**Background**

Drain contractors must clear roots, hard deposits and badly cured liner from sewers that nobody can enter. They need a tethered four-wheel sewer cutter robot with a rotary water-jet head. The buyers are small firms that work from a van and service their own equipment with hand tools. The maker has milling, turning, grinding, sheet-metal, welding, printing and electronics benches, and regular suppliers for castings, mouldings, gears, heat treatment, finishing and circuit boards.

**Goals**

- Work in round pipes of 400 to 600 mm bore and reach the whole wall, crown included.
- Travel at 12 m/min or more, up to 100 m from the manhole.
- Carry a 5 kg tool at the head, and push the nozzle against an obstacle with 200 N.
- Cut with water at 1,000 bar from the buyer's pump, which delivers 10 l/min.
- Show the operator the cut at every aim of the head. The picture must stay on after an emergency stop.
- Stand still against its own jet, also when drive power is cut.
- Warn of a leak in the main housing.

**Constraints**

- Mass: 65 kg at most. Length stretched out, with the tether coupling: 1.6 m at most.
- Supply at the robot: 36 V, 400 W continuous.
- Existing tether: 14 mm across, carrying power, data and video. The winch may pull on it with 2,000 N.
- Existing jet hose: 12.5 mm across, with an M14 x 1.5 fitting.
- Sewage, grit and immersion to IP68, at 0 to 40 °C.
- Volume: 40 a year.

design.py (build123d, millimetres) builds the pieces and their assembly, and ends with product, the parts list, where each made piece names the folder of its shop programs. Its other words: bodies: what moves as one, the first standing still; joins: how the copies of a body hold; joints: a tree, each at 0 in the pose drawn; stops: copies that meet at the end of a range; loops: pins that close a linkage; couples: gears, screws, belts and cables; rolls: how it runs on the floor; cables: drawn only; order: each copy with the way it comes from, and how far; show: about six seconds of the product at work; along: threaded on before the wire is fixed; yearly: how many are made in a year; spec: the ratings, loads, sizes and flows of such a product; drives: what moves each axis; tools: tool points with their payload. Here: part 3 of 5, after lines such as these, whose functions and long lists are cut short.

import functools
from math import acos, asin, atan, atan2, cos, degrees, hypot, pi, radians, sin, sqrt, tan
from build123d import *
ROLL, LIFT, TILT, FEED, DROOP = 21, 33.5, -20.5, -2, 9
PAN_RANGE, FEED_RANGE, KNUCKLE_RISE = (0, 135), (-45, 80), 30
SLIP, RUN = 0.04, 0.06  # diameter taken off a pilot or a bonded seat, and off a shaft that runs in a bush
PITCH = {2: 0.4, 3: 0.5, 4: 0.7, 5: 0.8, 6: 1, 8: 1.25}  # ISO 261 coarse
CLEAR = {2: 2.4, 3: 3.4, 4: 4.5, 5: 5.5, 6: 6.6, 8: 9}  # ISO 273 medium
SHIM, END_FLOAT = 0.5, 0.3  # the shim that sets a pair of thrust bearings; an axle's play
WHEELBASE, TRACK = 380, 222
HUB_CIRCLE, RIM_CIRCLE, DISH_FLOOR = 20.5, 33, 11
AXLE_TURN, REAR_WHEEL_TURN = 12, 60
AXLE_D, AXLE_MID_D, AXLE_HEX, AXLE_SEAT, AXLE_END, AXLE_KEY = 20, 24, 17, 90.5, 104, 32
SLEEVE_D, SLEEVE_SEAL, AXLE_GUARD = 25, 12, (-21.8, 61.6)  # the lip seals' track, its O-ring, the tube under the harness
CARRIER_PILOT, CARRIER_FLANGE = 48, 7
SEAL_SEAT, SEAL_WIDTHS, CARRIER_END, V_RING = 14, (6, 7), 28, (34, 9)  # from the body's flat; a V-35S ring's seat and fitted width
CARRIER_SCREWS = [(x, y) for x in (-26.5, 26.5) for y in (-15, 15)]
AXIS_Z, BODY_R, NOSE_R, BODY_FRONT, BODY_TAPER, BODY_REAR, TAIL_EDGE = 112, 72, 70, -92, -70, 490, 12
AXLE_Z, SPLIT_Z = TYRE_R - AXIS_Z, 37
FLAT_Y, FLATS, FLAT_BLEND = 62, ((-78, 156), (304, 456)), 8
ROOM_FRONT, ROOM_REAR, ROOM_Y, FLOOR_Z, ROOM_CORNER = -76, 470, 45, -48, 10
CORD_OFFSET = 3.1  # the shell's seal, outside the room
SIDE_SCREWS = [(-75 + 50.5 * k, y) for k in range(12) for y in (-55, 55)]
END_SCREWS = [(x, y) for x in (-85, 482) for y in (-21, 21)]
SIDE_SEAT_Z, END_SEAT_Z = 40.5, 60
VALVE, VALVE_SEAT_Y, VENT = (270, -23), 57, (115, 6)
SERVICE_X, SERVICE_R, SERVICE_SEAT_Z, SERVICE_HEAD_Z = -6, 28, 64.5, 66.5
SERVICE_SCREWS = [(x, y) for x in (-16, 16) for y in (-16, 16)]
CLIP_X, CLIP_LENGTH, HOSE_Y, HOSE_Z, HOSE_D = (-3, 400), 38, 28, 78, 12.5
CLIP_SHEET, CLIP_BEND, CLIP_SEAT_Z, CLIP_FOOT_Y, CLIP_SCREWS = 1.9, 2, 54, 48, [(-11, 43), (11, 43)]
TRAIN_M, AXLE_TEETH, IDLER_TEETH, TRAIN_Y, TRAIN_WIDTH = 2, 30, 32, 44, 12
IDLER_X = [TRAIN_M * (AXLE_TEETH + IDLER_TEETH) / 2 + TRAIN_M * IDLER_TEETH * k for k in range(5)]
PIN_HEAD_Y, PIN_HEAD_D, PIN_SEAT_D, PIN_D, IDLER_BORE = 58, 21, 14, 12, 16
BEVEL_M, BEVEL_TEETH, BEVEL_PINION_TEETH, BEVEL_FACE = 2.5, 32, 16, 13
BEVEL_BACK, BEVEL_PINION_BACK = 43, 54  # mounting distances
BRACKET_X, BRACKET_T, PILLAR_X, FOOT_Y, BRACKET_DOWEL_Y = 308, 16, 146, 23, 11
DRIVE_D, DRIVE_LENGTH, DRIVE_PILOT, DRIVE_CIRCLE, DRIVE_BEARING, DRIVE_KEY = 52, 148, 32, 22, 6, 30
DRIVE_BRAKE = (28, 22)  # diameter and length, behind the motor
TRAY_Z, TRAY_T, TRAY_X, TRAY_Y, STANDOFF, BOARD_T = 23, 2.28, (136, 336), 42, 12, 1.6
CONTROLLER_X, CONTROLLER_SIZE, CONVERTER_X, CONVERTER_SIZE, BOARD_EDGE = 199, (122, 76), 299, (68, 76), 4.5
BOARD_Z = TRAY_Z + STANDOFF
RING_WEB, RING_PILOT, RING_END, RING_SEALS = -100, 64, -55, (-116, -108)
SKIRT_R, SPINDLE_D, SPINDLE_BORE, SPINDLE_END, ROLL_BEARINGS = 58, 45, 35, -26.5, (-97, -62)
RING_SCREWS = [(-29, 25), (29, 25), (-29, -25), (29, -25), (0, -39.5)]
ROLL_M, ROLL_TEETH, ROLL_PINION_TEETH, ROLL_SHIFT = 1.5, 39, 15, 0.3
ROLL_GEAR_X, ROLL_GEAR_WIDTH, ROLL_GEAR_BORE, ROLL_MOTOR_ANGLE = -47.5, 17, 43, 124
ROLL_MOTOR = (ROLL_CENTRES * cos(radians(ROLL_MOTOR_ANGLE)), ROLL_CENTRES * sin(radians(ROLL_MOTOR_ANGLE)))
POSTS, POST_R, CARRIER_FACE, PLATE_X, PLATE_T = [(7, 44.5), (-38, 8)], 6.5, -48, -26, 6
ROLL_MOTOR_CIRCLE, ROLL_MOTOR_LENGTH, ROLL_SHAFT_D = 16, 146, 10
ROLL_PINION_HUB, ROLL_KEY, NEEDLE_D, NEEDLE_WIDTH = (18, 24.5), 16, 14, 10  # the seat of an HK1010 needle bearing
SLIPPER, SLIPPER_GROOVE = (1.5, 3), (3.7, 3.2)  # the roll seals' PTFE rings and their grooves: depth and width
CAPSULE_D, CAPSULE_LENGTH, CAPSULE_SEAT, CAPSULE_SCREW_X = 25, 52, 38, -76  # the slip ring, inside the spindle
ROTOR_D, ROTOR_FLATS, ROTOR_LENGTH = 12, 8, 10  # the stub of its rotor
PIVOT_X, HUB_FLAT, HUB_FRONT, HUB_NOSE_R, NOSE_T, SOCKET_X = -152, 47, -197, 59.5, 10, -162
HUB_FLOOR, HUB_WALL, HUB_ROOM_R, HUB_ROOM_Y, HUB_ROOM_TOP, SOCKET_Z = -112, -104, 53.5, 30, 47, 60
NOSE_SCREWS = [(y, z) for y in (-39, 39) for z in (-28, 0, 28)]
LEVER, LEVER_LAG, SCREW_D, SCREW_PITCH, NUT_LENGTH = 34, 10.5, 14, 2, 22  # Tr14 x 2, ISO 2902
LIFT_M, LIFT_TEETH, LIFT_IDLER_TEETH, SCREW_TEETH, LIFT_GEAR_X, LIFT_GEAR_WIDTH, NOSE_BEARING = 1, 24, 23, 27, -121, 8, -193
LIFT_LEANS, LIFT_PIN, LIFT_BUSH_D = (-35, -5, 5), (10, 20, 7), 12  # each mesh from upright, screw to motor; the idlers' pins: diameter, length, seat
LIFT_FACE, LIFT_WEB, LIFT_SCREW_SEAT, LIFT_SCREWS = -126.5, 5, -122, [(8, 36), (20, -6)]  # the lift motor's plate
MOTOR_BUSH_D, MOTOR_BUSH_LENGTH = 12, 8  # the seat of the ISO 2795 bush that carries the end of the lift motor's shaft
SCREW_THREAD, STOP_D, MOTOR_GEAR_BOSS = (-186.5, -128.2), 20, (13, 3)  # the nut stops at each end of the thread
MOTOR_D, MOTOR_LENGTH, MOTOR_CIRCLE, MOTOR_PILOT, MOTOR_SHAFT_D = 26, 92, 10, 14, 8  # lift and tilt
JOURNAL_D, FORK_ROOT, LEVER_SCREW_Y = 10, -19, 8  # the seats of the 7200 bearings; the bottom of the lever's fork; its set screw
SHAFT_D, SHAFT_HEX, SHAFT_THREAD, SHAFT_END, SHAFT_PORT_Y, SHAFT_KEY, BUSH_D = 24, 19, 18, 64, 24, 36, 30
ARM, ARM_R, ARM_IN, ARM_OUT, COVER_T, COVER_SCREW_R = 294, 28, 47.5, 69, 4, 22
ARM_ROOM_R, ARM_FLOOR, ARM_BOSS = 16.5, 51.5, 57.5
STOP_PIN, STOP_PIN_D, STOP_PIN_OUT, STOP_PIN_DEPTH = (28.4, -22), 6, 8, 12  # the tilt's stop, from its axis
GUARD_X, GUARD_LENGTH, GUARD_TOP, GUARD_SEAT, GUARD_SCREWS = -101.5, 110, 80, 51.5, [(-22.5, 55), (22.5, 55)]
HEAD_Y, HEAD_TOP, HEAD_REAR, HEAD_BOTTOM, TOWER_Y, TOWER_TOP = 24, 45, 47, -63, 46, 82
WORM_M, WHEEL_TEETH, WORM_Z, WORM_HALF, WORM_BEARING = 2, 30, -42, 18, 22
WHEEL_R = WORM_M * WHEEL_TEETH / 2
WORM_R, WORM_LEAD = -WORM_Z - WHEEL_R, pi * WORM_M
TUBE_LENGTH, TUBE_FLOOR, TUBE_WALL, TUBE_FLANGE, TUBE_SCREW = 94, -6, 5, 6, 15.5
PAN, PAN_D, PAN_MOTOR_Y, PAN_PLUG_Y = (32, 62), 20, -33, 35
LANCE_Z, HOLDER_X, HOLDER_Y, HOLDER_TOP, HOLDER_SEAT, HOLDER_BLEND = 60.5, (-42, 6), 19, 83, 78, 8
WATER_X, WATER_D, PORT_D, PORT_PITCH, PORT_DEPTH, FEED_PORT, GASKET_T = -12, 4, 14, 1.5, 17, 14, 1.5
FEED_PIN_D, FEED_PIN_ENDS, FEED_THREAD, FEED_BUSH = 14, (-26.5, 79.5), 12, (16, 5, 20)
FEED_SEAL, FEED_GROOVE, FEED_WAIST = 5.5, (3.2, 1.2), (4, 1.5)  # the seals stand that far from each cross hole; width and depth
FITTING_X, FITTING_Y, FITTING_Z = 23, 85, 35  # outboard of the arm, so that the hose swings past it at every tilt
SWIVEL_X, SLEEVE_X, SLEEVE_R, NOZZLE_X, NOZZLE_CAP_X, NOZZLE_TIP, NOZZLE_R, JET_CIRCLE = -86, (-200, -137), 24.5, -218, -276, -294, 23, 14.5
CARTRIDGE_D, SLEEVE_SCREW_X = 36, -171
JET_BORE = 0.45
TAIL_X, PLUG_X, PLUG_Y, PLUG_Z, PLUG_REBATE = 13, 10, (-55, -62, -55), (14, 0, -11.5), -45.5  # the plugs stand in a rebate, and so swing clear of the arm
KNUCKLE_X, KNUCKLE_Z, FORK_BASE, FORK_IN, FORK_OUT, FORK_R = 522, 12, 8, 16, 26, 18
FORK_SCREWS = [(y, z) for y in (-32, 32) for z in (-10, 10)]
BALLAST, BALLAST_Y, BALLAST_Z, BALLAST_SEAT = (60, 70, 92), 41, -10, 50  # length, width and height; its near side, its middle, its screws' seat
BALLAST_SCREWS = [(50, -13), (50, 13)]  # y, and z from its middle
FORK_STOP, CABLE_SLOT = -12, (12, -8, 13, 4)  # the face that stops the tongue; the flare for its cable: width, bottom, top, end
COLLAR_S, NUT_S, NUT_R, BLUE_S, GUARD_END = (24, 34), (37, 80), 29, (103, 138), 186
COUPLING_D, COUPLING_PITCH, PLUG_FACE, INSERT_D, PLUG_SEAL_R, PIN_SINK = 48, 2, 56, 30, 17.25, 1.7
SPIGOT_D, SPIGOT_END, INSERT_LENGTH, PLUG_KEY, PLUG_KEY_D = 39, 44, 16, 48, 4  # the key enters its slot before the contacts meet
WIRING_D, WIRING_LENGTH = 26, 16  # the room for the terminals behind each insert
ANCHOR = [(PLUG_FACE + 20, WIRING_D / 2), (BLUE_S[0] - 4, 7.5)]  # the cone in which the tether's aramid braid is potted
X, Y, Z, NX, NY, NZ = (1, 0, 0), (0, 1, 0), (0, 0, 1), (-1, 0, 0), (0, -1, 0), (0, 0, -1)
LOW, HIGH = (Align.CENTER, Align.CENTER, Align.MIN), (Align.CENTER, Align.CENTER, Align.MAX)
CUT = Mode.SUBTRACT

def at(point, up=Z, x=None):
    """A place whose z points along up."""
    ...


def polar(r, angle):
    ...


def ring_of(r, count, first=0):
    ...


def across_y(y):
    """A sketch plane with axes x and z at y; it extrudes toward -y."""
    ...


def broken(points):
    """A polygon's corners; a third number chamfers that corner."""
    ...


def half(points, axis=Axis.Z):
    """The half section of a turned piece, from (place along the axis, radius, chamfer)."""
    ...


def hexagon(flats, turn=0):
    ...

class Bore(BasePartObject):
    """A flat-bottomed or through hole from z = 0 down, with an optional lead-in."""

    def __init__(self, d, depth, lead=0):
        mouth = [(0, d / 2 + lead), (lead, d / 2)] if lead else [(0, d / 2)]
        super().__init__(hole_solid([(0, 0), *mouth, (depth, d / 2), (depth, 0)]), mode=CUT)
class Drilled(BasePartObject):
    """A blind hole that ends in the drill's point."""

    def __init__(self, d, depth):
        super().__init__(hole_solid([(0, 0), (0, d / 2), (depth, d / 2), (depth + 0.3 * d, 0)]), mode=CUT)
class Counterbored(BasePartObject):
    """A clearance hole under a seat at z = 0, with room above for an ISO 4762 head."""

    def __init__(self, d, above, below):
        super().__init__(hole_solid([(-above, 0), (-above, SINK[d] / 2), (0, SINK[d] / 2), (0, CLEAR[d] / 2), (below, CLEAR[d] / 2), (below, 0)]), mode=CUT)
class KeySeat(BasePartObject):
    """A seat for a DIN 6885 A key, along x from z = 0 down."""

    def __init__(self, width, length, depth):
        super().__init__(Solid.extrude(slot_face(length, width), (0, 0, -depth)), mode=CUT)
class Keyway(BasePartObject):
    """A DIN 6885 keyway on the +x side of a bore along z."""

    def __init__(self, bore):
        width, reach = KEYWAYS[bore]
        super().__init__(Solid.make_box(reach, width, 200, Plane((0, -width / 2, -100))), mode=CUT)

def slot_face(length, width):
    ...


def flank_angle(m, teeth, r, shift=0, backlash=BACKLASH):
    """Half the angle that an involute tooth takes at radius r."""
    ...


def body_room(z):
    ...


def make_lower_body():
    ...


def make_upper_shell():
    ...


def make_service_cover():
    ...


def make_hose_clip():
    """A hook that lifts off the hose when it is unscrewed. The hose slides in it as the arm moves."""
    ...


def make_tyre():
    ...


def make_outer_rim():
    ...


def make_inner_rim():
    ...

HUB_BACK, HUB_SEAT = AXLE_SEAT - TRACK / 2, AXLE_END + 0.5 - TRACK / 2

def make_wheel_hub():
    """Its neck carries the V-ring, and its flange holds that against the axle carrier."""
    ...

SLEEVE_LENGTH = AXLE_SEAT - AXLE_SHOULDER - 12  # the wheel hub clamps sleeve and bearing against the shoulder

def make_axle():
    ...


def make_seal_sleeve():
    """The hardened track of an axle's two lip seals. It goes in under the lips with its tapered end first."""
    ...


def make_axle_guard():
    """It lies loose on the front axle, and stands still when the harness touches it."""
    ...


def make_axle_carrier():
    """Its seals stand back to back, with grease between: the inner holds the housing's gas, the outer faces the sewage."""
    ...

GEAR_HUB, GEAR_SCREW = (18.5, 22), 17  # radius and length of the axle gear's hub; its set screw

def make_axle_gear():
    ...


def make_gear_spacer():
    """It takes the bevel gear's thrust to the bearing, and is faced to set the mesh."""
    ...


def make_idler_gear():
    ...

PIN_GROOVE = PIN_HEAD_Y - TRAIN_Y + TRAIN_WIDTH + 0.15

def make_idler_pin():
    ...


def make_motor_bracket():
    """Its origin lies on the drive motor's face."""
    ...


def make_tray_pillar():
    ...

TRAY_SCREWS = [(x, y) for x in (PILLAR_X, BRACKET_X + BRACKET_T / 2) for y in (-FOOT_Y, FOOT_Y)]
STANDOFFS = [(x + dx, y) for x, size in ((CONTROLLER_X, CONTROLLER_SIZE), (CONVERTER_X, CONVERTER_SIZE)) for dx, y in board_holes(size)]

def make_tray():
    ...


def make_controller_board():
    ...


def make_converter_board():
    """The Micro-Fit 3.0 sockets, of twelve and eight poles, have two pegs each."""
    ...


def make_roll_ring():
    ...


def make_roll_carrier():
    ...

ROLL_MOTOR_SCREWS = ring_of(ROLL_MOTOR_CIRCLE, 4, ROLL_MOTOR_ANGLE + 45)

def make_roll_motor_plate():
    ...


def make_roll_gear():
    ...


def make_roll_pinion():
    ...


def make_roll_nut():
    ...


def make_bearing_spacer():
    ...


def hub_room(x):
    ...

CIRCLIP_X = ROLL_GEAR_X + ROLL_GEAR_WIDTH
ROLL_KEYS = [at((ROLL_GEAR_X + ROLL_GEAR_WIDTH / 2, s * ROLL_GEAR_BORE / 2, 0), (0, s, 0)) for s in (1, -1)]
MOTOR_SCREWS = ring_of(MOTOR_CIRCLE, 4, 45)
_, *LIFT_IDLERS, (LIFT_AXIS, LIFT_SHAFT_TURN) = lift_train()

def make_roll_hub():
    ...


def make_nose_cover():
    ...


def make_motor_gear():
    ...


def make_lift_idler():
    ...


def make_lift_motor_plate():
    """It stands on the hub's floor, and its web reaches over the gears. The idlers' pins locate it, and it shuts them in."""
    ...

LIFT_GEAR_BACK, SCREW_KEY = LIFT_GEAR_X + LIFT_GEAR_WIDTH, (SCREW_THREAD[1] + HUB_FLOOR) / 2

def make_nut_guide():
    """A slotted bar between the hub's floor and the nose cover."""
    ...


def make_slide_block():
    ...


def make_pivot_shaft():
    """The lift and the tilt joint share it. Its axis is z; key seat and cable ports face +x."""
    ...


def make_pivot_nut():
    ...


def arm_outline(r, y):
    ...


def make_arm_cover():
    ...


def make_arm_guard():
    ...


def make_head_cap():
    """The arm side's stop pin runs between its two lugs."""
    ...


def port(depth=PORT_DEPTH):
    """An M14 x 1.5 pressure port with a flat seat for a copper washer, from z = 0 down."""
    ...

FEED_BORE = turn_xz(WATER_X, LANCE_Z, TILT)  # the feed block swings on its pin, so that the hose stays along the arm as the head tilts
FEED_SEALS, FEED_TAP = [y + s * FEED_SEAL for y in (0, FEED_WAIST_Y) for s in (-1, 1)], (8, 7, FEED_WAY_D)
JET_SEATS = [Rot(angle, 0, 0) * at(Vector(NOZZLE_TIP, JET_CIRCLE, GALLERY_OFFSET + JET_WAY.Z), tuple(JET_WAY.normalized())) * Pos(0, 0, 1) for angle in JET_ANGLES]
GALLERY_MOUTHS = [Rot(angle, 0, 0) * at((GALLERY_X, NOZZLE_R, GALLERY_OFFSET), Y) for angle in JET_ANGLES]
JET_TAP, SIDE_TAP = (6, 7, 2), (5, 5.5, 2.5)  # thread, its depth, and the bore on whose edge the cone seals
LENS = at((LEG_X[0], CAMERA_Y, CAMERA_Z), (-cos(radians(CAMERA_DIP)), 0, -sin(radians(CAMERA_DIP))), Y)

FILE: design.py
# ================================================================ tether: x runs back from the knuckle's pins
FORK_BACK = BODY_REAR - KNUCKLE_X
FORK_FACE = FORK_BACK + FORK_BASE


def make_tether_fork():
    with BuildPart() as part:
        with BuildSketch(across_y(FORK_OUT)):
            Polygon(*broken([(FORK_BACK, -FORK_R), (FORK_R - 2, -FORK_R, 8), (FORK_R - 2, FORK_R, 8), (FORK_BACK, FORK_R)]), align=None)
        extrude(amount=2 * FORK_OUT)
        with Locations(at((FORK_STOP, 0, 0), X)):
            Box(2 * FORK_IN, 4 * FORK_R, 4 * FORK_R, align=LOW, mode=CUT)
        with BuildSketch(Plane.YZ.offset(FORK_BACK)):
            RectangleRounded(78, 2 * FORK_R + 4, 6)
        extrude(amount=FORK_BASE)
        with Locations(at((FORK_STOP, 0, 0), X)):
            Bore(16, FORK_STOP - FORK_BACK, lead=1)
        with Locations(*[at((FORK_FACE, y, z), X) for y, z in FORK_SCREWS]):
            Bore(CLEAR[6], FORK_BASE)
        for s in (1, -1):
            with Locations(at((0, s * FORK_OUT, 0), (0, s, 0))):
                Bore(13.5, 4)
                Bore(8, FORK_OUT - FORK_IN)
    return part.part


def make_ballast_block():
    """It keeps the rear wheels down when the jet is aimed up. Its origin lies on the body's end face."""
    length, width, height = BALLAST
    with BuildPart() as part:
        with BuildSketch(Plane.YZ):
            with Locations((BALLAST_Y + width / 2, 0)):
                RectangleRounded(width, height, 6)
        extrude(amount=length)
        chamfer(part.faces().sort_by(Axis.X)[-1].edges(), 2)
        with Locations(*[at((BALLAST_SEAT, y, z), X) for y, z in BALLAST_SCREWS]):
            Counterbored(6, length - BALLAST_SEAT, BALLAST_SEAT)
    return part.part


def make_tether_knuckle():
    """The two slanted flats of the tongue lie against the fork at the ends of its swing."""
    flat = lambda angle, *heights: [((FORK_STOP + z * sin(radians(angle))) / cos(radians(angle)), z) for z in heights]
    r, (width, low, high, end) = COUPLING_D / 2, CABLE_SLOT
    with BuildPart() as part:
        with BuildSketch(across_y(FORK_IN - 0.2)):
            Polygon(*flat(-DROOP, -6, -FORK_R), (COLLAR_S[0], -FORK_R), (COLLAR_S[0], FORK_R), *flat(KNUCKLE_RISE, FORK_R, 9), align=None)
        extrude(amount=2 * FORK_IN - 0.4)
        revolve(half([(COLLAR_S[0], 0), (COLLAR_S[0], NUT_R - 1, 1), (COLLAR_S[1], NUT_R - 1, 1), (COLLAR_S[1], r - 1.5), (COLLAR_S[1] + 4, r - 1.5), (COLLAR_S[1] + 4, r), (PLUG_FACE, r, 1.3), (PLUG_FACE, 0)], Axis.X), Axis.X)
        with Locations(at((PLUG_FACE, 0, 0), X)):
            Bore(SPIGOT_D, PLUG_FACE - SPIGOT_END, lead=0.8)
            Bore(INSERT_D, PLUG_FACE - SPIGOT_END + INSERT_LENGTH)
            Bore(WIRING_D, PLUG_FACE - SPIGOT_END + INSERT_LENGTH + WIRING_LENGTH)
            Bore(width, 100)
        with Locations((PLUG_KEY - PLUG_KEY_D + 1, 0, 0)):
            Box(PLUG_FACE, PLUG_KEY_D + 0.2, NUT_R, align=(Align.MIN, Align.CENTER, Align.MIN), mode=CUT)
        with BuildSketch(Plane.YZ.offset(end)):
            with Locations((0, (low + high) / 2)):
                SlotOverall(high - low, width, rotation=90)
        extrude(amount=2 * FORK_STOP, mode=CUT)
        with Locations(at((0, FORK_IN, 0), Y)):
            Bore(6, 2 * FORK_IN)
        with Locations(*[at((0, s * (FORK_IN - 0.2), 0), (0, s, 0)) for s in (1, -1)]):
            Bore(8, PIN_SINK)
    return part.part


def make_plug_shell():
    """Its spigot seats in the knuckle, and carries the key."""
    spigot, flange, seat = SPIGOT_D / 2 - 0.05, PLUG_FACE + 0.3, SPIGOT_END + INSERT_LENGTH
    with BuildPart() as part:
        revolve(half([(SPIGOT_END, INSERT_D / 2, 0.3), (SPIGOT_END, spigot, 0.5), (flange, spigot), (flange, 22, 0.5), (PLUG_FACE + 6, 22), (PLUG_FACE + 6, 20), (NUT_S[1] + 6, 20), (BLUE_S[0] - 4, 15.5),
                      (BLUE_S[0], 15.5), (BLUE_S[0], 10.9), (BLUE_S[0] + 3, 10.9), (BLUE_S[0] + 3, 12), (BLUE_S[0] + 10, 12, 1), (BLUE_S[0] + 10, 7.5), *ANCHOR[::-1], (seat, ANCHOR[0][1]),
                      (seat, INSERT_D / 2)], Axis.X), Axis.X)
        revolve(half([(SPIGOT_END, PLUG_SEAL_R - 1), (SPIGOT_END + 1.15, PLUG_SEAL_R - 1), (SPIGOT_END + 1.15, PLUG_SEAL_R + 1), (SPIGOT_END, PLUG_SEAL_R + 1)], Axis.X), Axis.X, mode=CUT)
        with Locations((PLUG_KEY, 0, SPIGOT_D / 2)):
            Bore(PLUG_KEY_D, 3.5)
    return part.part


NUT_FLUTES = ring_of(NUT_R + 6, 12)


def make_coupling_nut():
    (front, rear), r = NUT_S, COUPLING_D / 2
    with BuildPart() as part:
        revolve(half([(front, r), (front, NUT_R, 2), (rear, NUT_R, 5), (rear, 20.15), (PLUG_FACE + 6, 20.15), (PLUG_FACE + 6, r + 0.3), (PLUG_FACE + 1, r + 0.3), (PLUG_FACE + 1, r)], Axis.X), Axis.X)
        with Locations(*[at((rear, y, z), X) for y, z in NUT_FLUTES]):
            Bore(16.4, rear - front - 8)
    return part.part


def make_tether_collar():
    front, rear = BLUE_S
    with BuildPart() as part:
        revolve(half([(front, 12), (front, 15.5), (front + 12, 15.5), (rear, 10.5), (rear, 8.5), (front + 14, 8.5), (front + 14, 11.25), (front + 11, 11.25), (front + 11, 12)], Axis.X), Axis.X)
    return part.part


# ================================================================ bought parts
def turned(points, axis=Axis.Z):
    with BuildPart() as part:
        revolve(half(points, axis), axis)
    return part.part


@functools.cache
def screw(kind, d, length):
    """ISO 4762 cap, ISO 10642 countersunk, ISO 7380 button and ISO 4026 set screws."""
    key = {2: 1.5, 3: 2.5, 4: 3, 5: 4, 6: 5, 8: 6}[d] * (1 if kind == 4762 else 0.5 if kind == 4026 else 0.8)
    head = {4762: [(0, {2: 1.9, 3: 2.75, 4: 3.5, 5: 4.25, 6: 5}.get(d)), (d, {2: 1.9, 3: 2.75, 4: 3.5, 5: 4.25, 6: 5}.get(d), 0.08 * d)],
            10642: [(0, 1.12 * d)], 7380: [(0, {3: 2.85, 4: 3.8, 8: 7}.get(d)), (0.09 * d, {3: 2.85, 4: 3.8, 8: 7}.get(d)), (0.35 * d, 0.7 * d), (0.55 * d, 0.45 * d)], 4026: []}[kind]
    top = head[-1][0] if head else 0
    with BuildPart() as part:
        revolve(half([(-length, 0), (-length, d / 2, 0.1 * d), (-0.62 * d if kind == 10642 else 0, d / 2), *head, (top, 0)]), Axis.Z)
        with BuildSketch(Plane.XY.offset(top)):
            Polygon(*hexagon(key), align=None)
        extrude(amount=-0.42 * d, mode=CUT)
    return part.part


cap, sunk, button, grub = (functools.partial(screw, kind) for kind in (4762, 10642, 7380, 4026))


@functools.cache
def ring(bore, outside, height):
    return turned([(0, bore / 2), (0, outside / 2), (height, outside / 2), (height, bore / 2)])


def inner_ring(bore, outside, width):
    r = bore / 2 + 0.16 * (outside - bore)
    return turned([(0, bore / 2, 0.3), (0, r), (width, r), (width, bore / 2, 0.3)])


def outer_ring(bore, outside, width):
    r = bore / 2 + 0.17 * (outside - bore)
    return turned([(0, r), (0, outside / 2, 0.3), (width, outside / 2, 0.3), (width, r)])


@functools.cache
def o_ring(bore, cord):
    return Solid.make_torus((bore + cord) / 2, cord / 2)


def cord_ring(outline, middle, cord):
    """An O-ring as it lies in a groove round an outline."""
    path = outline.wire().offset_2d(middle)
    return Solid.sweep(Face(Wire.make_circle(cord / 2, Plane(path @ 0, z_dir=path % 0))), path)


@functools.cache
def key(width, height, length):
    """DIN 6885 A, standing on z = 0."""
    return Solid.extrude(slot_face(length, width), (0, 0, height))


@functools.cache
def flanged_bush(bore, outside, length, flange, flange_t):
    """The flange stands on z = 0, the sleeve runs down."""
    return turned([(-length, bore / 2), (-length, outside / 2, 0.3), (0, outside / 2), (0, flange / 2), (flange_t, flange / 2), (flange_t, bore / 2, 0.3)])


def open_ring(bore, outside, height, gap):
    with BuildPart() as part:
        add(ring(bore, outside, height))
        Box(outside, gap, 3 * height, align=(Align.MIN, Align.CENTER, Align.CENTER), mode=CUT)
    return part.part


@functools.cache
def fitting(thread, length, flats, nut, dome, height, bore=0):
    """A gland, socket, valve or sensor: thread below z = 0, hexagon, round top."""
    with BuildPart() as part:
        revolve(half([(-length, bore / 2), (-length, thread / 2, 0.3), (0.5, thread / 2), (0.5, dome / 2), (height, dome / 2, min(dome / 6, (height - 0.5) / 2)), (height, bore / 2)]), Axis.Z)
        with BuildSketch():
            Polygon(*hexagon(flats), align=None)
            if bore:
                Circle(bore / 2, mode=CUT)
        extrude(amount=nut)
    return part.part


ELBOW_REACH, LARGE_PLUG, SMALL_PLUG = 12, (12, 15, 13), (8, 11, 10)


@functools.cache
def elbow(thread, flats, body):
    """A socket with its right-angle plug, drawn as one: thread below z = 0, lead toward +x"""
    with BuildPart() as part:
        add(fitting(thread, 6, flats, 3, body, 3 + body))
        with Locations(at((0, 0, 3 + body / 2), X)):
            Cylinder(body / 2 - 1, ELBOW_REACH, align=LOW)
    return part.part


def dowel(d, length):
    return turned([(0, 0), (0, d / 2, 0.1 * d), (length, d / 2, 0.1 * d), (length, 0)])


def hex_nut(thread, flats, height):
    with BuildPart() as part:
        with BuildSketch():
            Polygon(*hexagon(flats), align=None)
        extrude(amount=height)
        revolve(half([(0, thread / 2), (0, flats / 2), (1.3, flats / sqrt(3) + 0.1), (height - 1.3, flats / sqrt(3) + 0.1), (height, flats / 2), (height, thread / 2)]), Axis.Z, mode=Mode.INTERSECT)
    return part.part


def gearmotor(d, length, pilot, shaft, holes=(), screw_d=0, brake=None):
    """The case: its face is z = 0, and it runs down to its brake (diameter, length)."""
    gearhead = 0.48 * length
    with BuildPart() as part:
        revolve(half([(-length, 0), (-length, d / 2 - 0.5, 1), (-gearhead, d / 2 - 0.5), (-gearhead, d / 2), (0, d / 2, 0.4), (0, pilot / 2), (2, pilot / 2, 0.3), (2, 0)] if pilot else
                     [(-length, 0), (-length, d / 2, 0.5), (0, d / 2, 0.3), (0, 0)]), Axis.Z)
        if brake:
            with Locations((0, 0, -length)):
                Cylinder(brake[0] / 2, brake[1], align=HIGH)
        with Locations((0, 0, 2)):
            Bore(shaft + 0.06, 12)
        for place in holes:
            with Locations(place):
                Bore(screw_d, 2.4 * screw_d)
    return part.part


def motor_threads(holes, d):
    return [{"male": False, "d": d, "pitch": PITCH[d], "from": [x, y, 0], "to": [x, y, -2.4 * d]} for x, y in holes]


def motor_shaft(d, length, keyed=None, seat=None, tang=None, collar=None):
    """The output shaft with its key or key seat (width, length, middle), or its tang (thickness, length)."""
    with BuildPart() as part:
        revolve(half([(-9.9, 0), (-9.9, d / 2), (length, d / 2, 0.3), (length, 0)]), Axis.Z)
        if collar:
            with Locations((0, 0, 2.2)):
                Cylinder(d / 2 + 2, collar - 2.2, align=LOW)
        if keyed:
            with Locations(at((d / 2 - 0.6 * keyed[0], 0, keyed[2]), X, Z)):
                add(key(keyed[0], keyed[0], keyed[1]))
        if seat:
            with Locations(at((d / 2, 0, seat[2]), X, Z)):
                KeySeat(seat[0], seat[1], 0.6 * seat[0])
        if tang:
            with Locations(*[(0, s * (tang[0] + d) / 2, length) for s in (1, -1)]):
                Box(2 * d, d, tang[1], align=HIGH, mode=CUT)
    return part.part


def bevel_gear(teeth, mate, bore, hub, end, screw_z):
    """A straight bevel gear with its apex at the origin and a tooth on +x."""
    cone, distance = atan(teeth / mate), BEVEL_M * hypot(teeth, mate) / 2
    virtual, toe = teeth / cos(cone), 1 - BEVEL_FACE / distance
    heel = lambda h, side=0: Vector(distance * sin(cone) + h * cos(cone), side, distance * cos(cone) - h * sin(cone))
    flank = []
    for h in (-1.5, -0.8, -0.4, 0, 0.45, 0.9):
        r = BEVEL_M * (virtual / 2 + h)
        angle = flank_angle(BEVEL_M, virtual, r, backlash=0.12)
        flank.append((r * cos(angle) - BEVEL_M * virtual / 2, r * sin(angle)))
    outline = [heel(h, s) for h, s in flank] + [heel(h, -s) for h, s in flank[::-1]]
    tooth = Solid.make_loft([Wire.make_polygon([p * f for p in outline]) for f in (0.995, toe + 0.005)], ruled=True)
    root, back = heel(-1.25 * BEVEL_M), heel(-2.2 * BEVEL_M)
    with BuildPart() as part:
        revolve(half([(back.Z * toe, bore / 2), (back.Z * toe, back.X * toe), (root.Z * toe, root.X * toe), (root.Z, root.X), (back.Z, back.X), (back.Z, hub / 2), (end, hub / 2, 0.5), (end, bore / 2, 0.5)]), Axis.Z)
        with PolarLocations(0, teeth):
            add(tooth)
        Keyway(bore)
        with Locations(at((0, hub / 2, screw_z), Y)):
            Bore(5, hub / 2)
    return part.part


WHEEL_HALF, WHEEL_HUB, WHEEL_SCREW, WHEEL_TIP, WHEEL_PLAY = 8, 18, 13, 32.5, 0.05
WORM_END, TANG = 32, (4, 9)  # the slot that the motor's tang drives lies inside the bearing, which hoops it
WORM_ROOT, WORM_TIP, WORM_FLANK = WORM_R - 1.25 * WORM_M, WORM_R + WORM_M, tan(radians(20))


def worm_shaft():
    journal, over = JOURNAL_D / 2, WORM_TIP + 0.5
    gap = [(r, 0, s * (WORM_LEAD / 4 + (r - WORM_R) * WORM_FLANK)) for r, s in ((WORM_ROOT, -1), (over, -1), (over, 1), (WORM_ROOT, 1))]
    one_turn = Solid.sweep(Face(Wire.make_polygon(gap)), Wire([Edge.make_helix(WORM_LEAD, WORM_LEAD, WORM_R)]), is_frenet=True)
    blank = turned([(-WORM_BEARING - 9, 0), (-WORM_BEARING - 9, journal, 0.5), (-WORM_BEARING, journal), (-WORM_BEARING, 8), (-WORM_HALF + 1, 8), (-WORM_HALF + 1, WORM_TIP, 2),
                    (WORM_HALF - 1, WORM_TIP, 2), (WORM_HALF - 1, 8), (WORM_BEARING, 8), (WORM_BEARING, journal), (WORM_END, journal, 0.5), (WORM_END, 0)])
    with BuildPart() as part:
        add(blank.rotate(Axis.Z, 45))
        for k in range(-4, 4):
            with Locations((0, 0, k * WORM_LEAD)):
                add(one_turn, mode=CUT)
        with Locations((0, 0, WORM_END)):
            Box(20, TANG[0], TANG[1], align=HIGH, mode=CUT)
    return part.part


def wheel_gap(z):
    """The outline of the gap that the worm's thread sweeps in its wheel, at z from the middle plane."""
    hob = sqrt((WORM_TIP + 0.25 * WORM_M) ** 2 - z * z)

    def flank(r, side):
        angles = []
        for k in range(41):
            height = hob - (hob + WORM_Z + r) * k / 40  # of a point of the thread over the worm's axis
            thread = WORM_LEAD / 4 + WHEEL_PLAY - (hypot(height, z) - WORM_R) * WORM_FLANK + side * WORM_LEAD * atan2(z, height) / (2 * pi)
            turn = acos(min((-WORM_Z - height) / r, 1))
            angles += [s * (turn - r * sin(turn) / WHEEL_R) + thread / WHEEL_R for s in (1, -1)]
        return Vector(*polar(r, side * degrees(max(angles))), z)

    root = -WORM_Z - hob
    rising, falling = ([flank(root + (WHEEL_TIP + 0.3 - root) * k / 4, side) for k in range(5)] for side in (1, -1))
    return Wire([Edge.make_spline(rising), Edge.make_line(rising[-1], falling[-1]), Edge.make_spline(falling[::-1]), Edge.make_line(falling[0], rising[0])])


def worm_wheel():
    """A throated wheel, with a tooth on +x."""
    gap = Solid.make_loft([wheel_gap((WHEEL_HALF + 0.2) * k / 2) for k in range(-2, 3)])
    with BuildPart() as part:
        with BuildSketch(Plane.XZ):
            Rectangle(WHEEL_TIP, 2 * WHEEL_HALF, align=(Align.MIN, Align.CENTER))
            with Locations((-WORM_Z, 0)):
                Circle(WORM_R - WORM_M, mode=CUT)
        revolve(axis=Axis.Z)
        with PolarLocations(0, WHEEL_TEETH, 180 / WHEEL_TEETH):
            add(gap, mode=CUT)
        revolve(half([(-WHEEL_HUB, 0), (-WHEEL_HUB, 18, 0.5), (WHEEL_HUB, 18, 0.5), (WHEEL_HUB, 0)]), Axis.Z)
        with Locations((0, 0, WHEEL_HUB)):
            Bore(SHAFT_D, 2 * WHEEL_HUB, lead=0.5)
        Keyway(SHAFT_D)
        with Locations(at((0, 18, WHEEL_SCREW), Y)):
            Bore(5, 18)
    return part.part


def shaft_seal(width):
    """A 25 x 35 lip seal, open toward z = 0."""
    return turned([(0, 15), (0, 17.5), (width, 17.5), (width, SLEEVE_D / 2), (width - 2, SLEEVE_D / 2), (width - 2, 15)])


def v_ring():
    """It is stretched over its seat. Its lip lies on z = 0, bent back 1.5 from its free place."""
    r, width = V_RING[0] / 2, V_RING[1]
    return turned([(width, r - 0.5), (width, r + 2), (3.5, r + 4), (3.5, r + 1.5), (0.5, r + 4.5), (0, r + 4), (3, r - 0.5)])


def slip_ring_rotor():
    """Its axis z runs back from the capsule's front."""
    end = CAPSULE_LENGTH + ROTOR_LENGTH
    with BuildPart() as part:
        revolve(half([(4.1, 0), (4.1, ROTOR_D / 2), (end, ROTOR_D / 2, 0.5), (end, 0)]), Axis.Z)
        with Locations(*[(s * (ROTOR_FLATS + ROTOR_D) / 2, 0, end) for s in (1, -1)]):
            Box(ROTOR_D, ROTOR_D, ROTOR_LENGTH - 2, align=HIGH, mode=CUT)
    return part.part


def slip_ring_case():
    r, bore = CAPSULE_D / 2, (ROTOR_D + RUN) / 2
    return turned([(0, 0), (0, r, 0.3), (CAPSULE_LENGTH, r, 0.3), (CAPSULE_LENGTH, bore), (4, bore), (4, 0)])


def swivel_case():
    rear = SLEEVE_X[1]
    with BuildPart() as part:
        revolve(half([(SLEEVE_X[0] + 4, 7.05), (SLEEVE_X[0] + 4, CARTRIDGE_D / 2, 0.5), (rear, CARTRIDGE_D / 2), (rear, 15), (SWIVEL_X - 7, 15), (SWIVEL_X, 10), (SWIVEL_X, WATER_D / 2), (rear, WATER_D / 2), (rear, 7.05)], Axis.X), Axis.X)
        with Locations(at((SWIVEL_X, 0, 0), X)):
            add(port(), mode=CUT)
        with Locations((SWIVEL_X - 13, 0, 15)):
            Drilled(2.5, 3)
    return part.part


def swivel_shaft():
    end = NOZZLE_X - PORT_DEPTH + GASKET_T
    return turned([(end, WATER_D / 2), (end, 5.8), (end + 3, 5.8), (end + 3, 7), (SLEEVE_X[1] - 0.1, 7), (SLEEVE_X[1] - 0.1, WATER_D / 2)], Axis.X)


FERRULE_END = 131


def hose_fitting():
    with BuildPart() as part:
        revolve(half([(GASKET_T - FEED_PORT, 2), (GASKET_T - FEED_PORT, 5.8), (4.5 - FEED_PORT, 5.8), (4.5 - FEED_PORT, 7), (62, 7), (62, 8.3, 1), (FERRULE_END, 8.3, 1), (FERRULE_END, 2)]), Axis.Z)
        with Locations((0, 0, 42)):
            add(hex_nut(12, 17, 16))
    return part.part


def bend_guard():
    ribs = [p for x in range(BLUE_S[1], GUARD_END, 4) for p in ((x, 8.5), (x + 1, 10.3), (x + 3, 10.3))]
    return turned([(BLUE_S[1] - 16, 7.2), (BLUE_S[1] - 16, 8.46), (BLUE_S[1], 8.46), *ribs, (GUARD_END, 8.5), (GUARD_END, 7.2)], Axis.X)


def shoulder_screw():
    with BuildPart() as part:
        revolve(half([(-15.4, 0), (-15.4, 3, 0.5), (-7.9, 3), (-7.9, 3.97), (0.1, 3.97), (0.1, 6.5), (3.6, 6.5, 0.4), (3.6, 0)]), Axis.Z)
        with BuildSketch(Plane.XY.offset(3.6)):
            Polygon(*hexagon(4), align=None)
        extrude(amount=-2.5, mode=CUT)
    return part.part


def socket_plug(d, length, head):
    """A screw plug with a hexagon socket; head is (diameter, height)."""
    with BuildPart() as part:
        revolve(half([(-length, 0), (-length, d / 2, 0.4), (0, d / 2), (0, head[0] / 2), (head[1], head[0] / 2, 0.4), (head[1], 0)]), Axis.Z)
        with BuildSketch(Plane.XY.offset(head[1])):
            Polygon(*hexagon(d / 2), align=None)
        extrude(amount=-2.5, mode=CUT)
    return part.part


def cone_plug(d, depth, seat, head=None, bore=0):
    """A plug or nozzle insert whose 90 degree nose seals on the edge of a bore under a blind thread."""
    core, length, top = (d - PITCH[d]) / 2, depth - 1.5 * PITCH[d], head[1] if head else -0.2
    edge = depth + 1.5 * PITCH[d] + 0.2 + 0.6 * (core - seat / 2)
    nose = [(-edge - 0.25, bore / 2), (-edge - 0.25, seat / 2 - 0.25), (core - 0.2 - seat / 2 - edge, core - 0.2), (-length, core - 0.2), (-length, d / 2)]
    with BuildPart() as part:
        revolve(half([*nose, *([(0, d / 2), (0, head[0] / 2), (top, head[0] / 2, 0.4)] if head else [(top, d / 2)]), (top, bore / 2)]), Axis.Z)
        with BuildSketch(Plane.XY.offset(top)):
            Polygon(*hexagon(d / 2), align=None)
        extrude(amount=-2.5, mode=CUT)
    return part.part


# ================================================================ places
BODY = Pos(0, 0, AXIS_Z)
HUB = BODY * Rot(ROLL, 0, 0)
ARM_AT = HUB * Pos(PIVOT_X, 0, 0) * Rot(0, LIFT, 0)
TIP = ARM_AT * Pos(-ARM, 0, 0)
HEAD = TIP * Rot(0, TILT, 0)
JET = HEAD * Pos(0, 0, LANCE_Z)
CAMERA = HEAD * Pos(PAN[0], 0, PAN[1]) * Rot(0, -LIFT - TILT, 0)
OPTIC = CAMERA * LENS
FORK = BODY * Pos(KNUCKLE_X, 0, KNUCKLE_Z)
TETHER = FORK * Rot(0, DROOP, 0)
BALLASTS = [BODY * Pos(BODY_REAR, 0, BALLAST_Z) * Rot(turn, 0, 0) for turn in (180, 0)]

AXLES = [BODY * at((x, 0, AXLE_Z), NY) * Rot(0, 0, AXLE_TURN) for x in (0, WHEELBASE)]
WHEELS = [axle * Rot(0, 0, turn) * Rot(flip, 0, 0) * Pos(0, 0, TRACK / 2) for axle, turn in zip(AXLES, (0, REAR_WHEEL_TURN)) for flip in (0, 180)]
CARRIERS = [BODY * at((x, s * FLAT_Y, AXLE_Z), (0, s, 0)) for x in (0, WHEELBASE) for s in (-1, 1)]
AXLE_GEARS = [axle * Pos(0, 0, -TRAIN_Y) for axle in AXLES]
IDLERS = [BODY * at((x, TRAIN_Y, AXLE_Z), NY) * Rot(0, 0, 180 / IDLER_TEETH * (1 - k % 2)) for k, x in enumerate(IDLER_X)]
IDLER_PINS = [BODY * at((x, PIN_HEAD_Y, AXLE_Z), NY) for x in IDLER_X]
DRIVE = BODY * at((BRACKET_X, 0, AXLE_Z), X)
BEVEL_LEAD = (AXLE_TURN - 180) % (360 / BEVEL_TEETH)  # how far the bevel gear's nearest tooth lies under the pinion's axis
PINION_TURN = Rot(0, 0, 180 / BEVEL_PINION_TEETH + BEVEL_LEAD * BEVEL_TEETH / BEVEL_PINION_TEETH)
BEVEL_PINION = DRIVE * PINION_TURN * Pos(0, 0, WHEELBASE - BRACKET_X) * Rot(180, 0, 0)
DRIVE_SCREWS = ring_of(DRIVE_CIRCLE, 4, 45)

ROLL_DRIVE = BODY * at((PLATE_X + PLATE_T, *ROLL_MOTOR), X) * Rot(180, 0, 0)
ROLL_PINION_TURN = ROLL_MOTOR_ANGLE + 180 + 180 / ROLL_PINION_TEETH + (ROLL_MOTOR_ANGLE - 90 - ROLL) * ROLL_TEETH / ROLL_PINION_TEETH
ROLL_PINION = BODY * at((ROLL_GEAR_X, *ROLL_MOTOR), X) * Rot(0, 0, ROLL_PINION_TURN)
ROLL_SHAFT = ROLL_DRIVE * Rot(0, 0, -ROLL_PINION_TURN)
ROLL_MOTOR_HOLES = [(y, -z) for y, z in ROLL_MOTOR_SCREWS]
ROLL_COLLAR = PLATE_X + PLATE_T - ROLL_GEAR_X - ROLL_PINION_HUB[1]

LEVER_ANGLE = LIFT - LEVER_LAG
LIFT_MOTOR, LIFT_SHAFT_END = HUB * at((LIFT_FACE, *LIFT_AXIS), X, Z), HUB_FLOOR + MOTOR_BUSH_LENGTH - LIFT_FACE
LIFT_COLLAR = LIFT_GEAR_X - MOTOR_GEAR_BOSS[1] - LIFT_FACE
LIFT_SHAFT = LIFT_MOTOR * Rot(0, 0, -LIFT_SHAFT_TURN)
LIFT_IDLERS_AT = [HUB * at((LIFT_GEAR_BACK, *axis), NX, Z) * Rot(0, 0, turn) for axis, turn in LIFT_IDLERS]
SCREW = HUB * Pos(0, 0, -LEVER)
NUT_X = PIVOT_X - LEVER * tan(radians(LEVER_ANGLE))
LEVER_AT = ARM_AT * Rot(0, -LEVER_LAG, 0)
BLOCKS = LEVER_AT * Pos(0, 0, -LEVER / cos(radians(LEVER_ANGLE)))
SHAFTS = [place * Rot(0, -LEVER_LAG, 0) * at((0, 0, 0), Y, Z) for place in (ARM_AT, TIP)]
PIVOT_FACES = [frame * at((x, s * HUB_FLAT, 0), (0, s, 0)) for frame, x in ((HUB, PIVOT_X), (HEAD, 0)) for s in (-1, 1)]
COVERS = [ARM_AT * at((0, s * ARM_OUT, 0), (0, s, 0)) for s in (-1, 1)]
GUARDS = [ARM_AT * Pos(GUARD_X, 0, 0) * Rot(0, 0, turn) for turn in (180, 0)]

CAPS = [HEAD * at((0, s * HEAD_Y, 0), (0, s, 0), (-s, 0, 0)) for s in (-1, 1)]
TUBE = HEAD * at((HEAD_REAR, 0, WORM_Z), X)
TILT_MOTOR = TUBE * Pos(0, 0, TUBE_FLOOR) * Rot(180, 0, 0)
WORM_TURN = (-TILT - LEVER_LAG) * WHEEL_TEETH  # a gap of the worm lies under a tooth of the wheel
WORM = HEAD * at((0, 0, WORM_Z), X, Z) * Rot(0, 0, WORM_TURN)
TRUNNION, PAN_SHAFT = HEAD * at((PAN[0], 0, PAN[1]), Y), CAMERA * at((0, PAN_MOTOR_Y, 0), NY)
PAN_MOTOR = HEAD * at((PAN[0], PAN_MOTOR_Y, PAN[1]), NY)
FEED_AT = TIP * Pos(FEED_BORE[0], 0, FEED_BORE[1]) * Rot(0, FEED, 0) * Pos(-FEED_BORE[0], 0, -FEED_BORE[1])
FITTING = FEED_AT * at((FITTING_X, FITTING_Y, FITTING_Z), X)
FEED_PIN = HEAD * at((WATER_X, 0, LANCE_Z), Y)
SLEEVE = JET * Rot(25, 0, 0)
# The camera's leads leave its tail inboard, and so stay clear of the arm as it pans
PLUGS = [CAMERA * at((PLUG_X, y, z), X) for y, z in zip(PLUG_Y, PLUG_Z)]
MOTOR_PLUGS = [TUBE * Pos(0, 0, TUBE_LENGTH + 5) * Rot(0, 0, 90), HEAD * at((HEAD_REAR, PAN_PLUG_Y, PAN[1]), X, NZ)]
NOZZLE_PLUGS, INSERTS = [JET * place for place in GALLERY_MOUTHS], [JET * place for place in JET_SEATS]

if __name__ == "__main__":
    tyre, outer_rim, inner_rim, wheel_hub, axle, axle_carrier = make_tyre(), make_outer_rim(), make_inner_rim(), make_wheel_hub(), make_axle(), make_axle_carrier()
    axle_gear, idler_gear, idler_pin, pillar, hose_clip, ballast = make_axle_gear(), make_idler_gear(), make_idler_pin(), make_tray_pillar(), make_hose_clip(), make_ballast_block()
    pivot_shaft, pivot_nut, slide_block, arm_cover, arm_guard, head_cap = make_pivot_shaft(), make_pivot_nut(), make_slide_block(), make_arm_cover(), make_arm_guard(), make_head_cap()
    e_clip, knuckle_pin, seal_sleeve, nut_guide = open_ring(9, 18.5, 1.1, 7.6), shoulder_screw(), make_seal_sleeve(), make_nut_guide()
    insert, nozzle_plug, feed_plug = cone_plug(*JET_TAP, (8, 1.5), JET_BORE), cone_plug(*SIDE_TAP), cone_plug(*FEED_TAP)
    pressure_seal, lip_seal, excluder, lift_idler, lift_pin = *map(shaft_seal, SEAL_WIDTHS), v_ring(), make_lift_idler(), dowel(*LIFT_PIN[:2])
    feed_seal = turned([(-1.5, FEED_PIN_D / 2 - FEED_GROOVE[1]), (-1.5, FEED_PIN_D / 2 + 0.15, 0.4), (1.5, FEED_PIN_D / 2 + 0.15, 0.4), (1.5, FEED_PIN_D / 2 - FEED_GROOVE[1])])
    cover_seal = cord_ring(Rot(-90, 0, 0) * arm_outline(ARM_ROOM_R, 0), 2.1, 1.5)
    bracket_dowel, stop_pin, magnet = dowel(5, 12), dowel(STOP_PIN_D, STOP_PIN_OUT + STOP_PIN_DEPTH), turned([(0, 0), (0, 3, 0.2), (3, 3, 0.2), (3, 0)])
    assembly = Compound(children=[
        BODY * make_lower_body(),  # Lower body-1
        BODY * make_upper_shell(),  # Upper shell-1
        BODY * Pos(0, 0, SPLIT_Z - 0.5) * cord_ring(body_room(0), CORD_OFFSET, 2),  # Shell seal-1
        *[BODY * Pos(x, y, SIDE_SEAT_Z) * cap(5, 12) for x, y in SIDE_SCREWS],  # Shell screw
        *[BODY * Pos(x, y, END_SEAT_Z) * cap(5, 30) for x, y in END_SCREWS],  # Shell end screw
        BODY * Pos(SERVICE_X, 0, 0) * make_service_cover(),  # Service cover-1
        BODY * Pos(SERVICE_X, 0, SERVICE_SEAT_Z - 0.4) * o_ring(33, 1.5),  # Service seal-1
        *[BODY * Pos(SERVICE_X + x, y, SERVICE_HEAD_Z) * cap(3, 6) for x, y in SERVICE_SCREWS],  # Service screw
        *[BODY * Pos(x, 0, 0) * hose_clip for x in CLIP_X],  # Hose clip
        *[BODY * Pos(x + dx, y, CLIP_SEAT_Z + CLIP_SHEET) * button(4, 8) for x in CLIP_X for dx, y in CLIP_SCREWS],  # Clip screw
        BODY * at((VALVE[0], -VALVE_SEAT_Y, VALVE[1]), NY) * fitting(8, 9, 12, 4, 7.7, 11),  # Fill valve-1
        BODY * at((VENT[0], 3.2 - FLAT_Y, VENT[1]), NY) * socket_plug(4, 8, (7, 3)),  # Vent screw-1

        *[place * axle_carrier for place in CARRIERS],  # Axle carrier
        *[place * Pos(0, 0, -4.5) * o_ring(45.6, 1.5) for place in CARRIERS],  # Carrier seal
        *[place * Pos(x, y, CARRIER_FLANGE) * cap(5, 16) for place in CARRIERS for x, y in CARRIER_SCREWS],  # Carrier screw
        *[place * Pos(0, 0, -END_FLOAT / 2) * outer_ring(20, 42, 12) for place in CARRIERS],  # Axle bearing outer
        *[place * Pos(0, 0, -END_FLOAT / 2) * inner_ring(20, 42, 12) for place in CARRIERS],  # Axle bearing inner
        *[place * Pos(0, 0, SEAL_SEAT) * pressure_seal for place in CARRIERS],  # Pressure seal
        *[place * at((0, 0, SEAL_SEAT + sum(SEAL_WIDTHS)), NZ) * lip_seal for place in CARRIERS],  # Lip seal
        *[place * Pos(0, 0, CARRIER_END) * excluder for place in CARRIERS],  # V-ring
        *[place * Pos(0, 0, AXLE_SEAT - FLAT_Y - SLEEVE_LENGTH) * seal_sleeve for place in CARRIERS],  # Seal sleeve
        *[place * Pos(0, 0, AXLE_SEAT - FLAT_Y - SLEEVE_LENGTH + SLEEVE_SEAL) * o_ring(19.4, 1.5) for place in CARRIERS],  # Sleeve seal
        *[place * axle for place in AXLES],  # Axle
        AXLES[0] * make_axle_guard(),  # Axle guard-1
        *[place * at((AXLE_MID_D / 2 - 3.5, 0, z), X, Z) * key(6, 6, 20) for place, z in ((AXLES[0], -AXLE_KEY), (AXLES[1], -AXLE_KEY), (AXLES[1], AXLE_KEY))],  # Axle key
        *[place * axle_gear for place in AXLE_GEARS],  # Axle gear
        *[place * at((0, AXLE_MID_D / 2 + 5.99, GEAR_SCREW), Y) * grub(5, 6) for place in AXLE_GEARS],  # Set screw
        AXLES[1] * bevel_gear(BEVEL_TEETH, BEVEL_PINION_TEETH, AXLE_MID_D, 36, BEVEL_BACK, 35),  # Bevel gear-1
        AXLES[1] * Pos(0, 0, BEVEL_BACK) * make_gear_spacer(),  # Gear spacer-1
        AXLES[1] * at((0, AXLE_MID_D / 2 + 5.99, 35), Y) * grub(5, 6),  # Set screw-3
        BEVEL_PINION * bevel_gear(BEVEL_PINION_TEETH, BEVEL_TEETH, 12, 26, BEVEL_PINION_BACK, 48.5),  # Bevel pinion-1
        BEVEL_PINION * at((0, 12, 48.5), Y) * grub(5, 6),  # Set screw-4
        *[place * idler_pin for place in IDLER_PINS],  # Idler pin
        *[place * Pos(0, 0, 0.4) * o_ring(15, 1.5) for place in IDLER_PINS],  # Pin seal
        *[place * idler_gear for place in IDLERS],  # Idler gear
        *[place * Rot(180, 0, 0) * flanged_bush(PIN_D, IDLER_BORE, TRAIN_WIDTH, 22, 0.9) for place in IDLERS],  # Idler bush
        *[place * Pos(0, 0, PIN_GROOVE + 0.02) * Rot(0, 0, -90) * e_clip for place in IDLER_PINS],  # Idler clip
        BODY * Pos(BRACKET_X, 0, AXLE_Z) * make_motor_bracket(),  # Motor bracket-1
        *[BODY * Pos(BRACKET_X + BRACKET_T / 2, y, FLOOR_Z - 6) * bracket_dowel for y in (-BRACKET_DOWEL_Y, BRACKET_DOWEL_Y)],  # Bracket dowel
        DRIVE * gearmotor(DRIVE_D, DRIVE_LENGTH, DRIVE_PILOT - SLIP, 12, DRIVE_SCREWS, 5, DRIVE_BRAKE),  # Drive motor-1
        DRIVE * PINION_TURN * motor_shaft(12, 42, seat=(4, 22, DRIVE_KEY)),  # Drive motor shaft-1
        DRIVE * PINION_TURN * at((3.6, 0, DRIVE_KEY), X, Z) * key(4, 4, 22),  # Drive key-1
        DRIVE * Pos(0, 0, 2) * ring(22, DRIVE_PILOT - 0.1, DRIVE_BEARING - 2),  # Bracket shim-1
        DRIVE * Pos(0, 0, DRIVE_BEARING) * outer_ring(12, DRIVE_PILOT, 10),  # Drive bearing outer-1
        DRIVE * Pos(0, 0, DRIVE_BEARING) * inner_ring(12, DRIVE_PILOT, 10),  # Drive bearing inner-1
        DRIVE * Pos(0, 0, DRIVE_BEARING + 10) * ring(12.1, 18, WHEELBASE - BEVEL_PINION_BACK - BRACKET_X - DRIVE_BEARING - 10),  # Pinion shim-1
        *[DRIVE * Pos(x, y, BRACKET_T) * sunk(5, 25) for x, y in DRIVE_SCREWS],  # Drive motor screw

        *[place * wheel_hub for place in WHEELS],  # Wheel hub
        *[place * Pos(0, 0, HUB_SEAT) * ring(8.4, 24, 2) for place in WHEELS],  # Hub washer
        *[place * Pos(0, 0, HUB_SEAT + 2) * button(8, 16) for place in WHEELS],  # Hub screw with thread lock
        *[place * inner_rim for place in WHEELS],  # Inner rim
        *[place * tyre for place in WHEELS],  # Tyre
        *[place * outer_rim for place in WHEELS],  # Outer rim
        *[place * Pos(x, y, DISH_FLOOR) * sunk(5, 12) for place in WHEELS for x, y in ring_of(RIM_CIRCLE, 3, 60)],  # Rim screw
        *[place * Pos(x, y, DISH_FLOOR) * sunk(5, 20) for place in WHEELS for x, y in ring_of(HUB_CIRCLE, 3)],  # Wheel screw

        *[BODY * Pos(PILLAR_X, y, FLOOR_Z) * pillar for y in (-FOOT_Y, FOOT_Y)],  # Tray pillar
        BODY * Pos(0, 0, TRAY_Z) * make_tray(),  # Tray-1
        *[BODY * Pos(x, y, TRAY_Z + TRAY_T) * cap(6, 80) for x, y in TRAY_SCREWS],  # Tray screw
        *[BODY * Pos(x, y, TRAY_Z) * ring(3, 4.2, STANDOFF) for x, y in STANDOFFS],  # Standoff
        BODY * Pos(CONTROLLER_X, 0, BOARD_Z) * make_controller_board(),  # Controller board-1
        BODY * Pos(CONVERTER_X, 0, BOARD_Z) * make_converter_board(),  # Converter board-1
        *[BODY * Pos(x, y, BOARD_Z + BOARD_T) * cap(3, 10) for x, y in STANDOFFS],  # Board screw

        BODY * make_roll_ring(),  # Roll ring-1
        BODY * at((-85.7, 0, 0), X) * o_ring(61, 2),  # Ring seal-1
        *[BODY * at((x, 0, 0), X) * o_ring(118.2, 2.6) for x in RING_SEALS],  # Roll seal
        *[BODY * at((x - SLIPPER[1] / 2, 0, 0), X) * ring(2 * SKIRT_R, 2 * (SKIRT_R + SLIPPER[0]), SLIPPER[1]) for x in RING_SEALS],  # Roll slipper
        *[BODY * at((RING_WEB, y, z), NX) * sunk(6, 35) for y, z in RING_SCREWS],  # Ring screw
        *[BODY * at((BODY_FRONT - 0.4, y, z), X) * o_ring(7, 1.5) for y, z in RING_SCREWS],  # Screw seal
        *[BODY * at((x, 0, 0), X) * outer_ring(45, 58, 7) for x in ROLL_BEARINGS],  # Roll bearing outer
        *[HUB * at((x, 0, 0), X) * inner_ring(45, 58, 7) for x in ROLL_BEARINGS],  # Roll bearing inner
        HUB * at((ROLL_BEARINGS[0] + 7, 0, 0), X) * make_bearing_spacer(),  # Bearing spacer-1
        BODY * make_roll_carrier(),  # Roll carrier-1
        BODY * at((CARRIER_FACE, *ROLL_MOTOR), NX) * ring(ROLL_SHAFT_D, NEEDLE_D, NEEDLE_WIDTH),  # Pinion bearing-1
        BODY * make_roll_motor_plate(),  # Roll motor plate-1
        *[BODY * at((PLATE_X + PLATE_T, y, z), X) * cap(5, 16) for y, z in POSTS],  # Plate screw
        ROLL_DRIVE * gearmotor(42, ROLL_MOTOR_LENGTH, 22 - SLIP, ROLL_SHAFT_D, ROLL_MOTOR_HOLES, 4),  # Roll motor-1
        ROLL_SHAFT * motor_shaft(ROLL_SHAFT_D - SLIP, PLATE_X + PLATE_T - CARRIER_FACE + NEEDLE_WIDTH, (3, 22, ROLL_COLLAR + ROLL_PINION_HUB[1] / 2), collar=ROLL_COLLAR),  # Roll motor shaft-1
        *[ROLL_DRIVE * Pos(x, y, PLATE_T) * sunk(4, 12) for x, y in ROLL_MOTOR_HOLES],  # Roll motor screw
        ROLL_PINION * make_roll_pinion(),  # Roll pinion-1
        HUB * make_roll_hub(),  # Roll hub-1
        HUB * at((RING_END, 0, 0), X) * make_roll_nut(),  # Roll nut-1
        *[HUB * place * Pos(0, 0, -2.5) * key(6, 4, ROLL_KEY) for place in ROLL_KEYS],  # Roll key
        HUB * at((ROLL_GEAR_X, 0, 0), X, Z) * make_roll_gear(),  # Roll gear-1
        HUB * at((CIRCLIP_X + 0.03, 0, 0), X, Z) * open_ring(40.5, 48, 1.75, 5),  # Roll circlip-1
        HUB * at((HUB_WALL, 0, 0), X) * slip_ring_case(),  # Slip ring-1
        BODY * at((HUB_WALL, 0, 0), X) * slip_ring_rotor(),  # Slip ring rotor-1

        HUB * make_nose_cover(),  # Nose cover-1
        HUB * Pos(HUB_FRONT - 0.4, 0, 0) * cord_ring(hub_room(0), 2.4, 1.5),  # Nose seal-1
        *[HUB * at((HUB_FRONT - NOSE_T, y, z), NX) * sunk(4, 16) for y, z in NOSE_SCREWS],  # Nose screw
        HUB * Pos(SOCKET_X, 0, SOCKET_Z) * fitting(16, 10, 19, 5, 17, 30, 7),  # Hub connector-1
        HUB * make_lift_motor_plate(),  # Lift motor plate-1
        *[HUB * at((LIFT_SCREW_SEAT, y, z), NX) * cap(4, 16) for y, z in LIFT_SCREWS],  # Lift plate screw
        LIFT_MOTOR * gearmotor(MOTOR_D, MOTOR_LENGTH, MOTOR_PILOT - SLIP, 8, MOTOR_SCREWS, 3),  # Lift motor-1
        LIFT_SHAFT * motor_shaft(MOTOR_SHAFT_D - SLIP, LIFT_SHAFT_END, (2, 10, LIFT_COLLAR + (MOTOR_GEAR_BOSS[1] + LIFT_GEAR_WIDTH) / 2), collar=LIFT_COLLAR),  # Lift motor shaft-1
        *[LIFT_MOTOR * Pos(x, y, LIFT_WEB) * sunk(3, 10) for x, y in MOTOR_SCREWS],  # Lift motor screw
        HUB * at((LIFT_GEAR_BACK, *LIFT_AXIS), NX, Z) * Rot(0, 0, LIFT_SHAFT_TURN) * make_motor_gear(),  # Motor gear-1
        HUB * at((HUB_FLOOR, *LIFT_AXIS), X) * ring(MOTOR_SHAFT_D, MOTOR_BUSH_D, MOTOR_BUSH_LENGTH),  # Lift motor bush-1
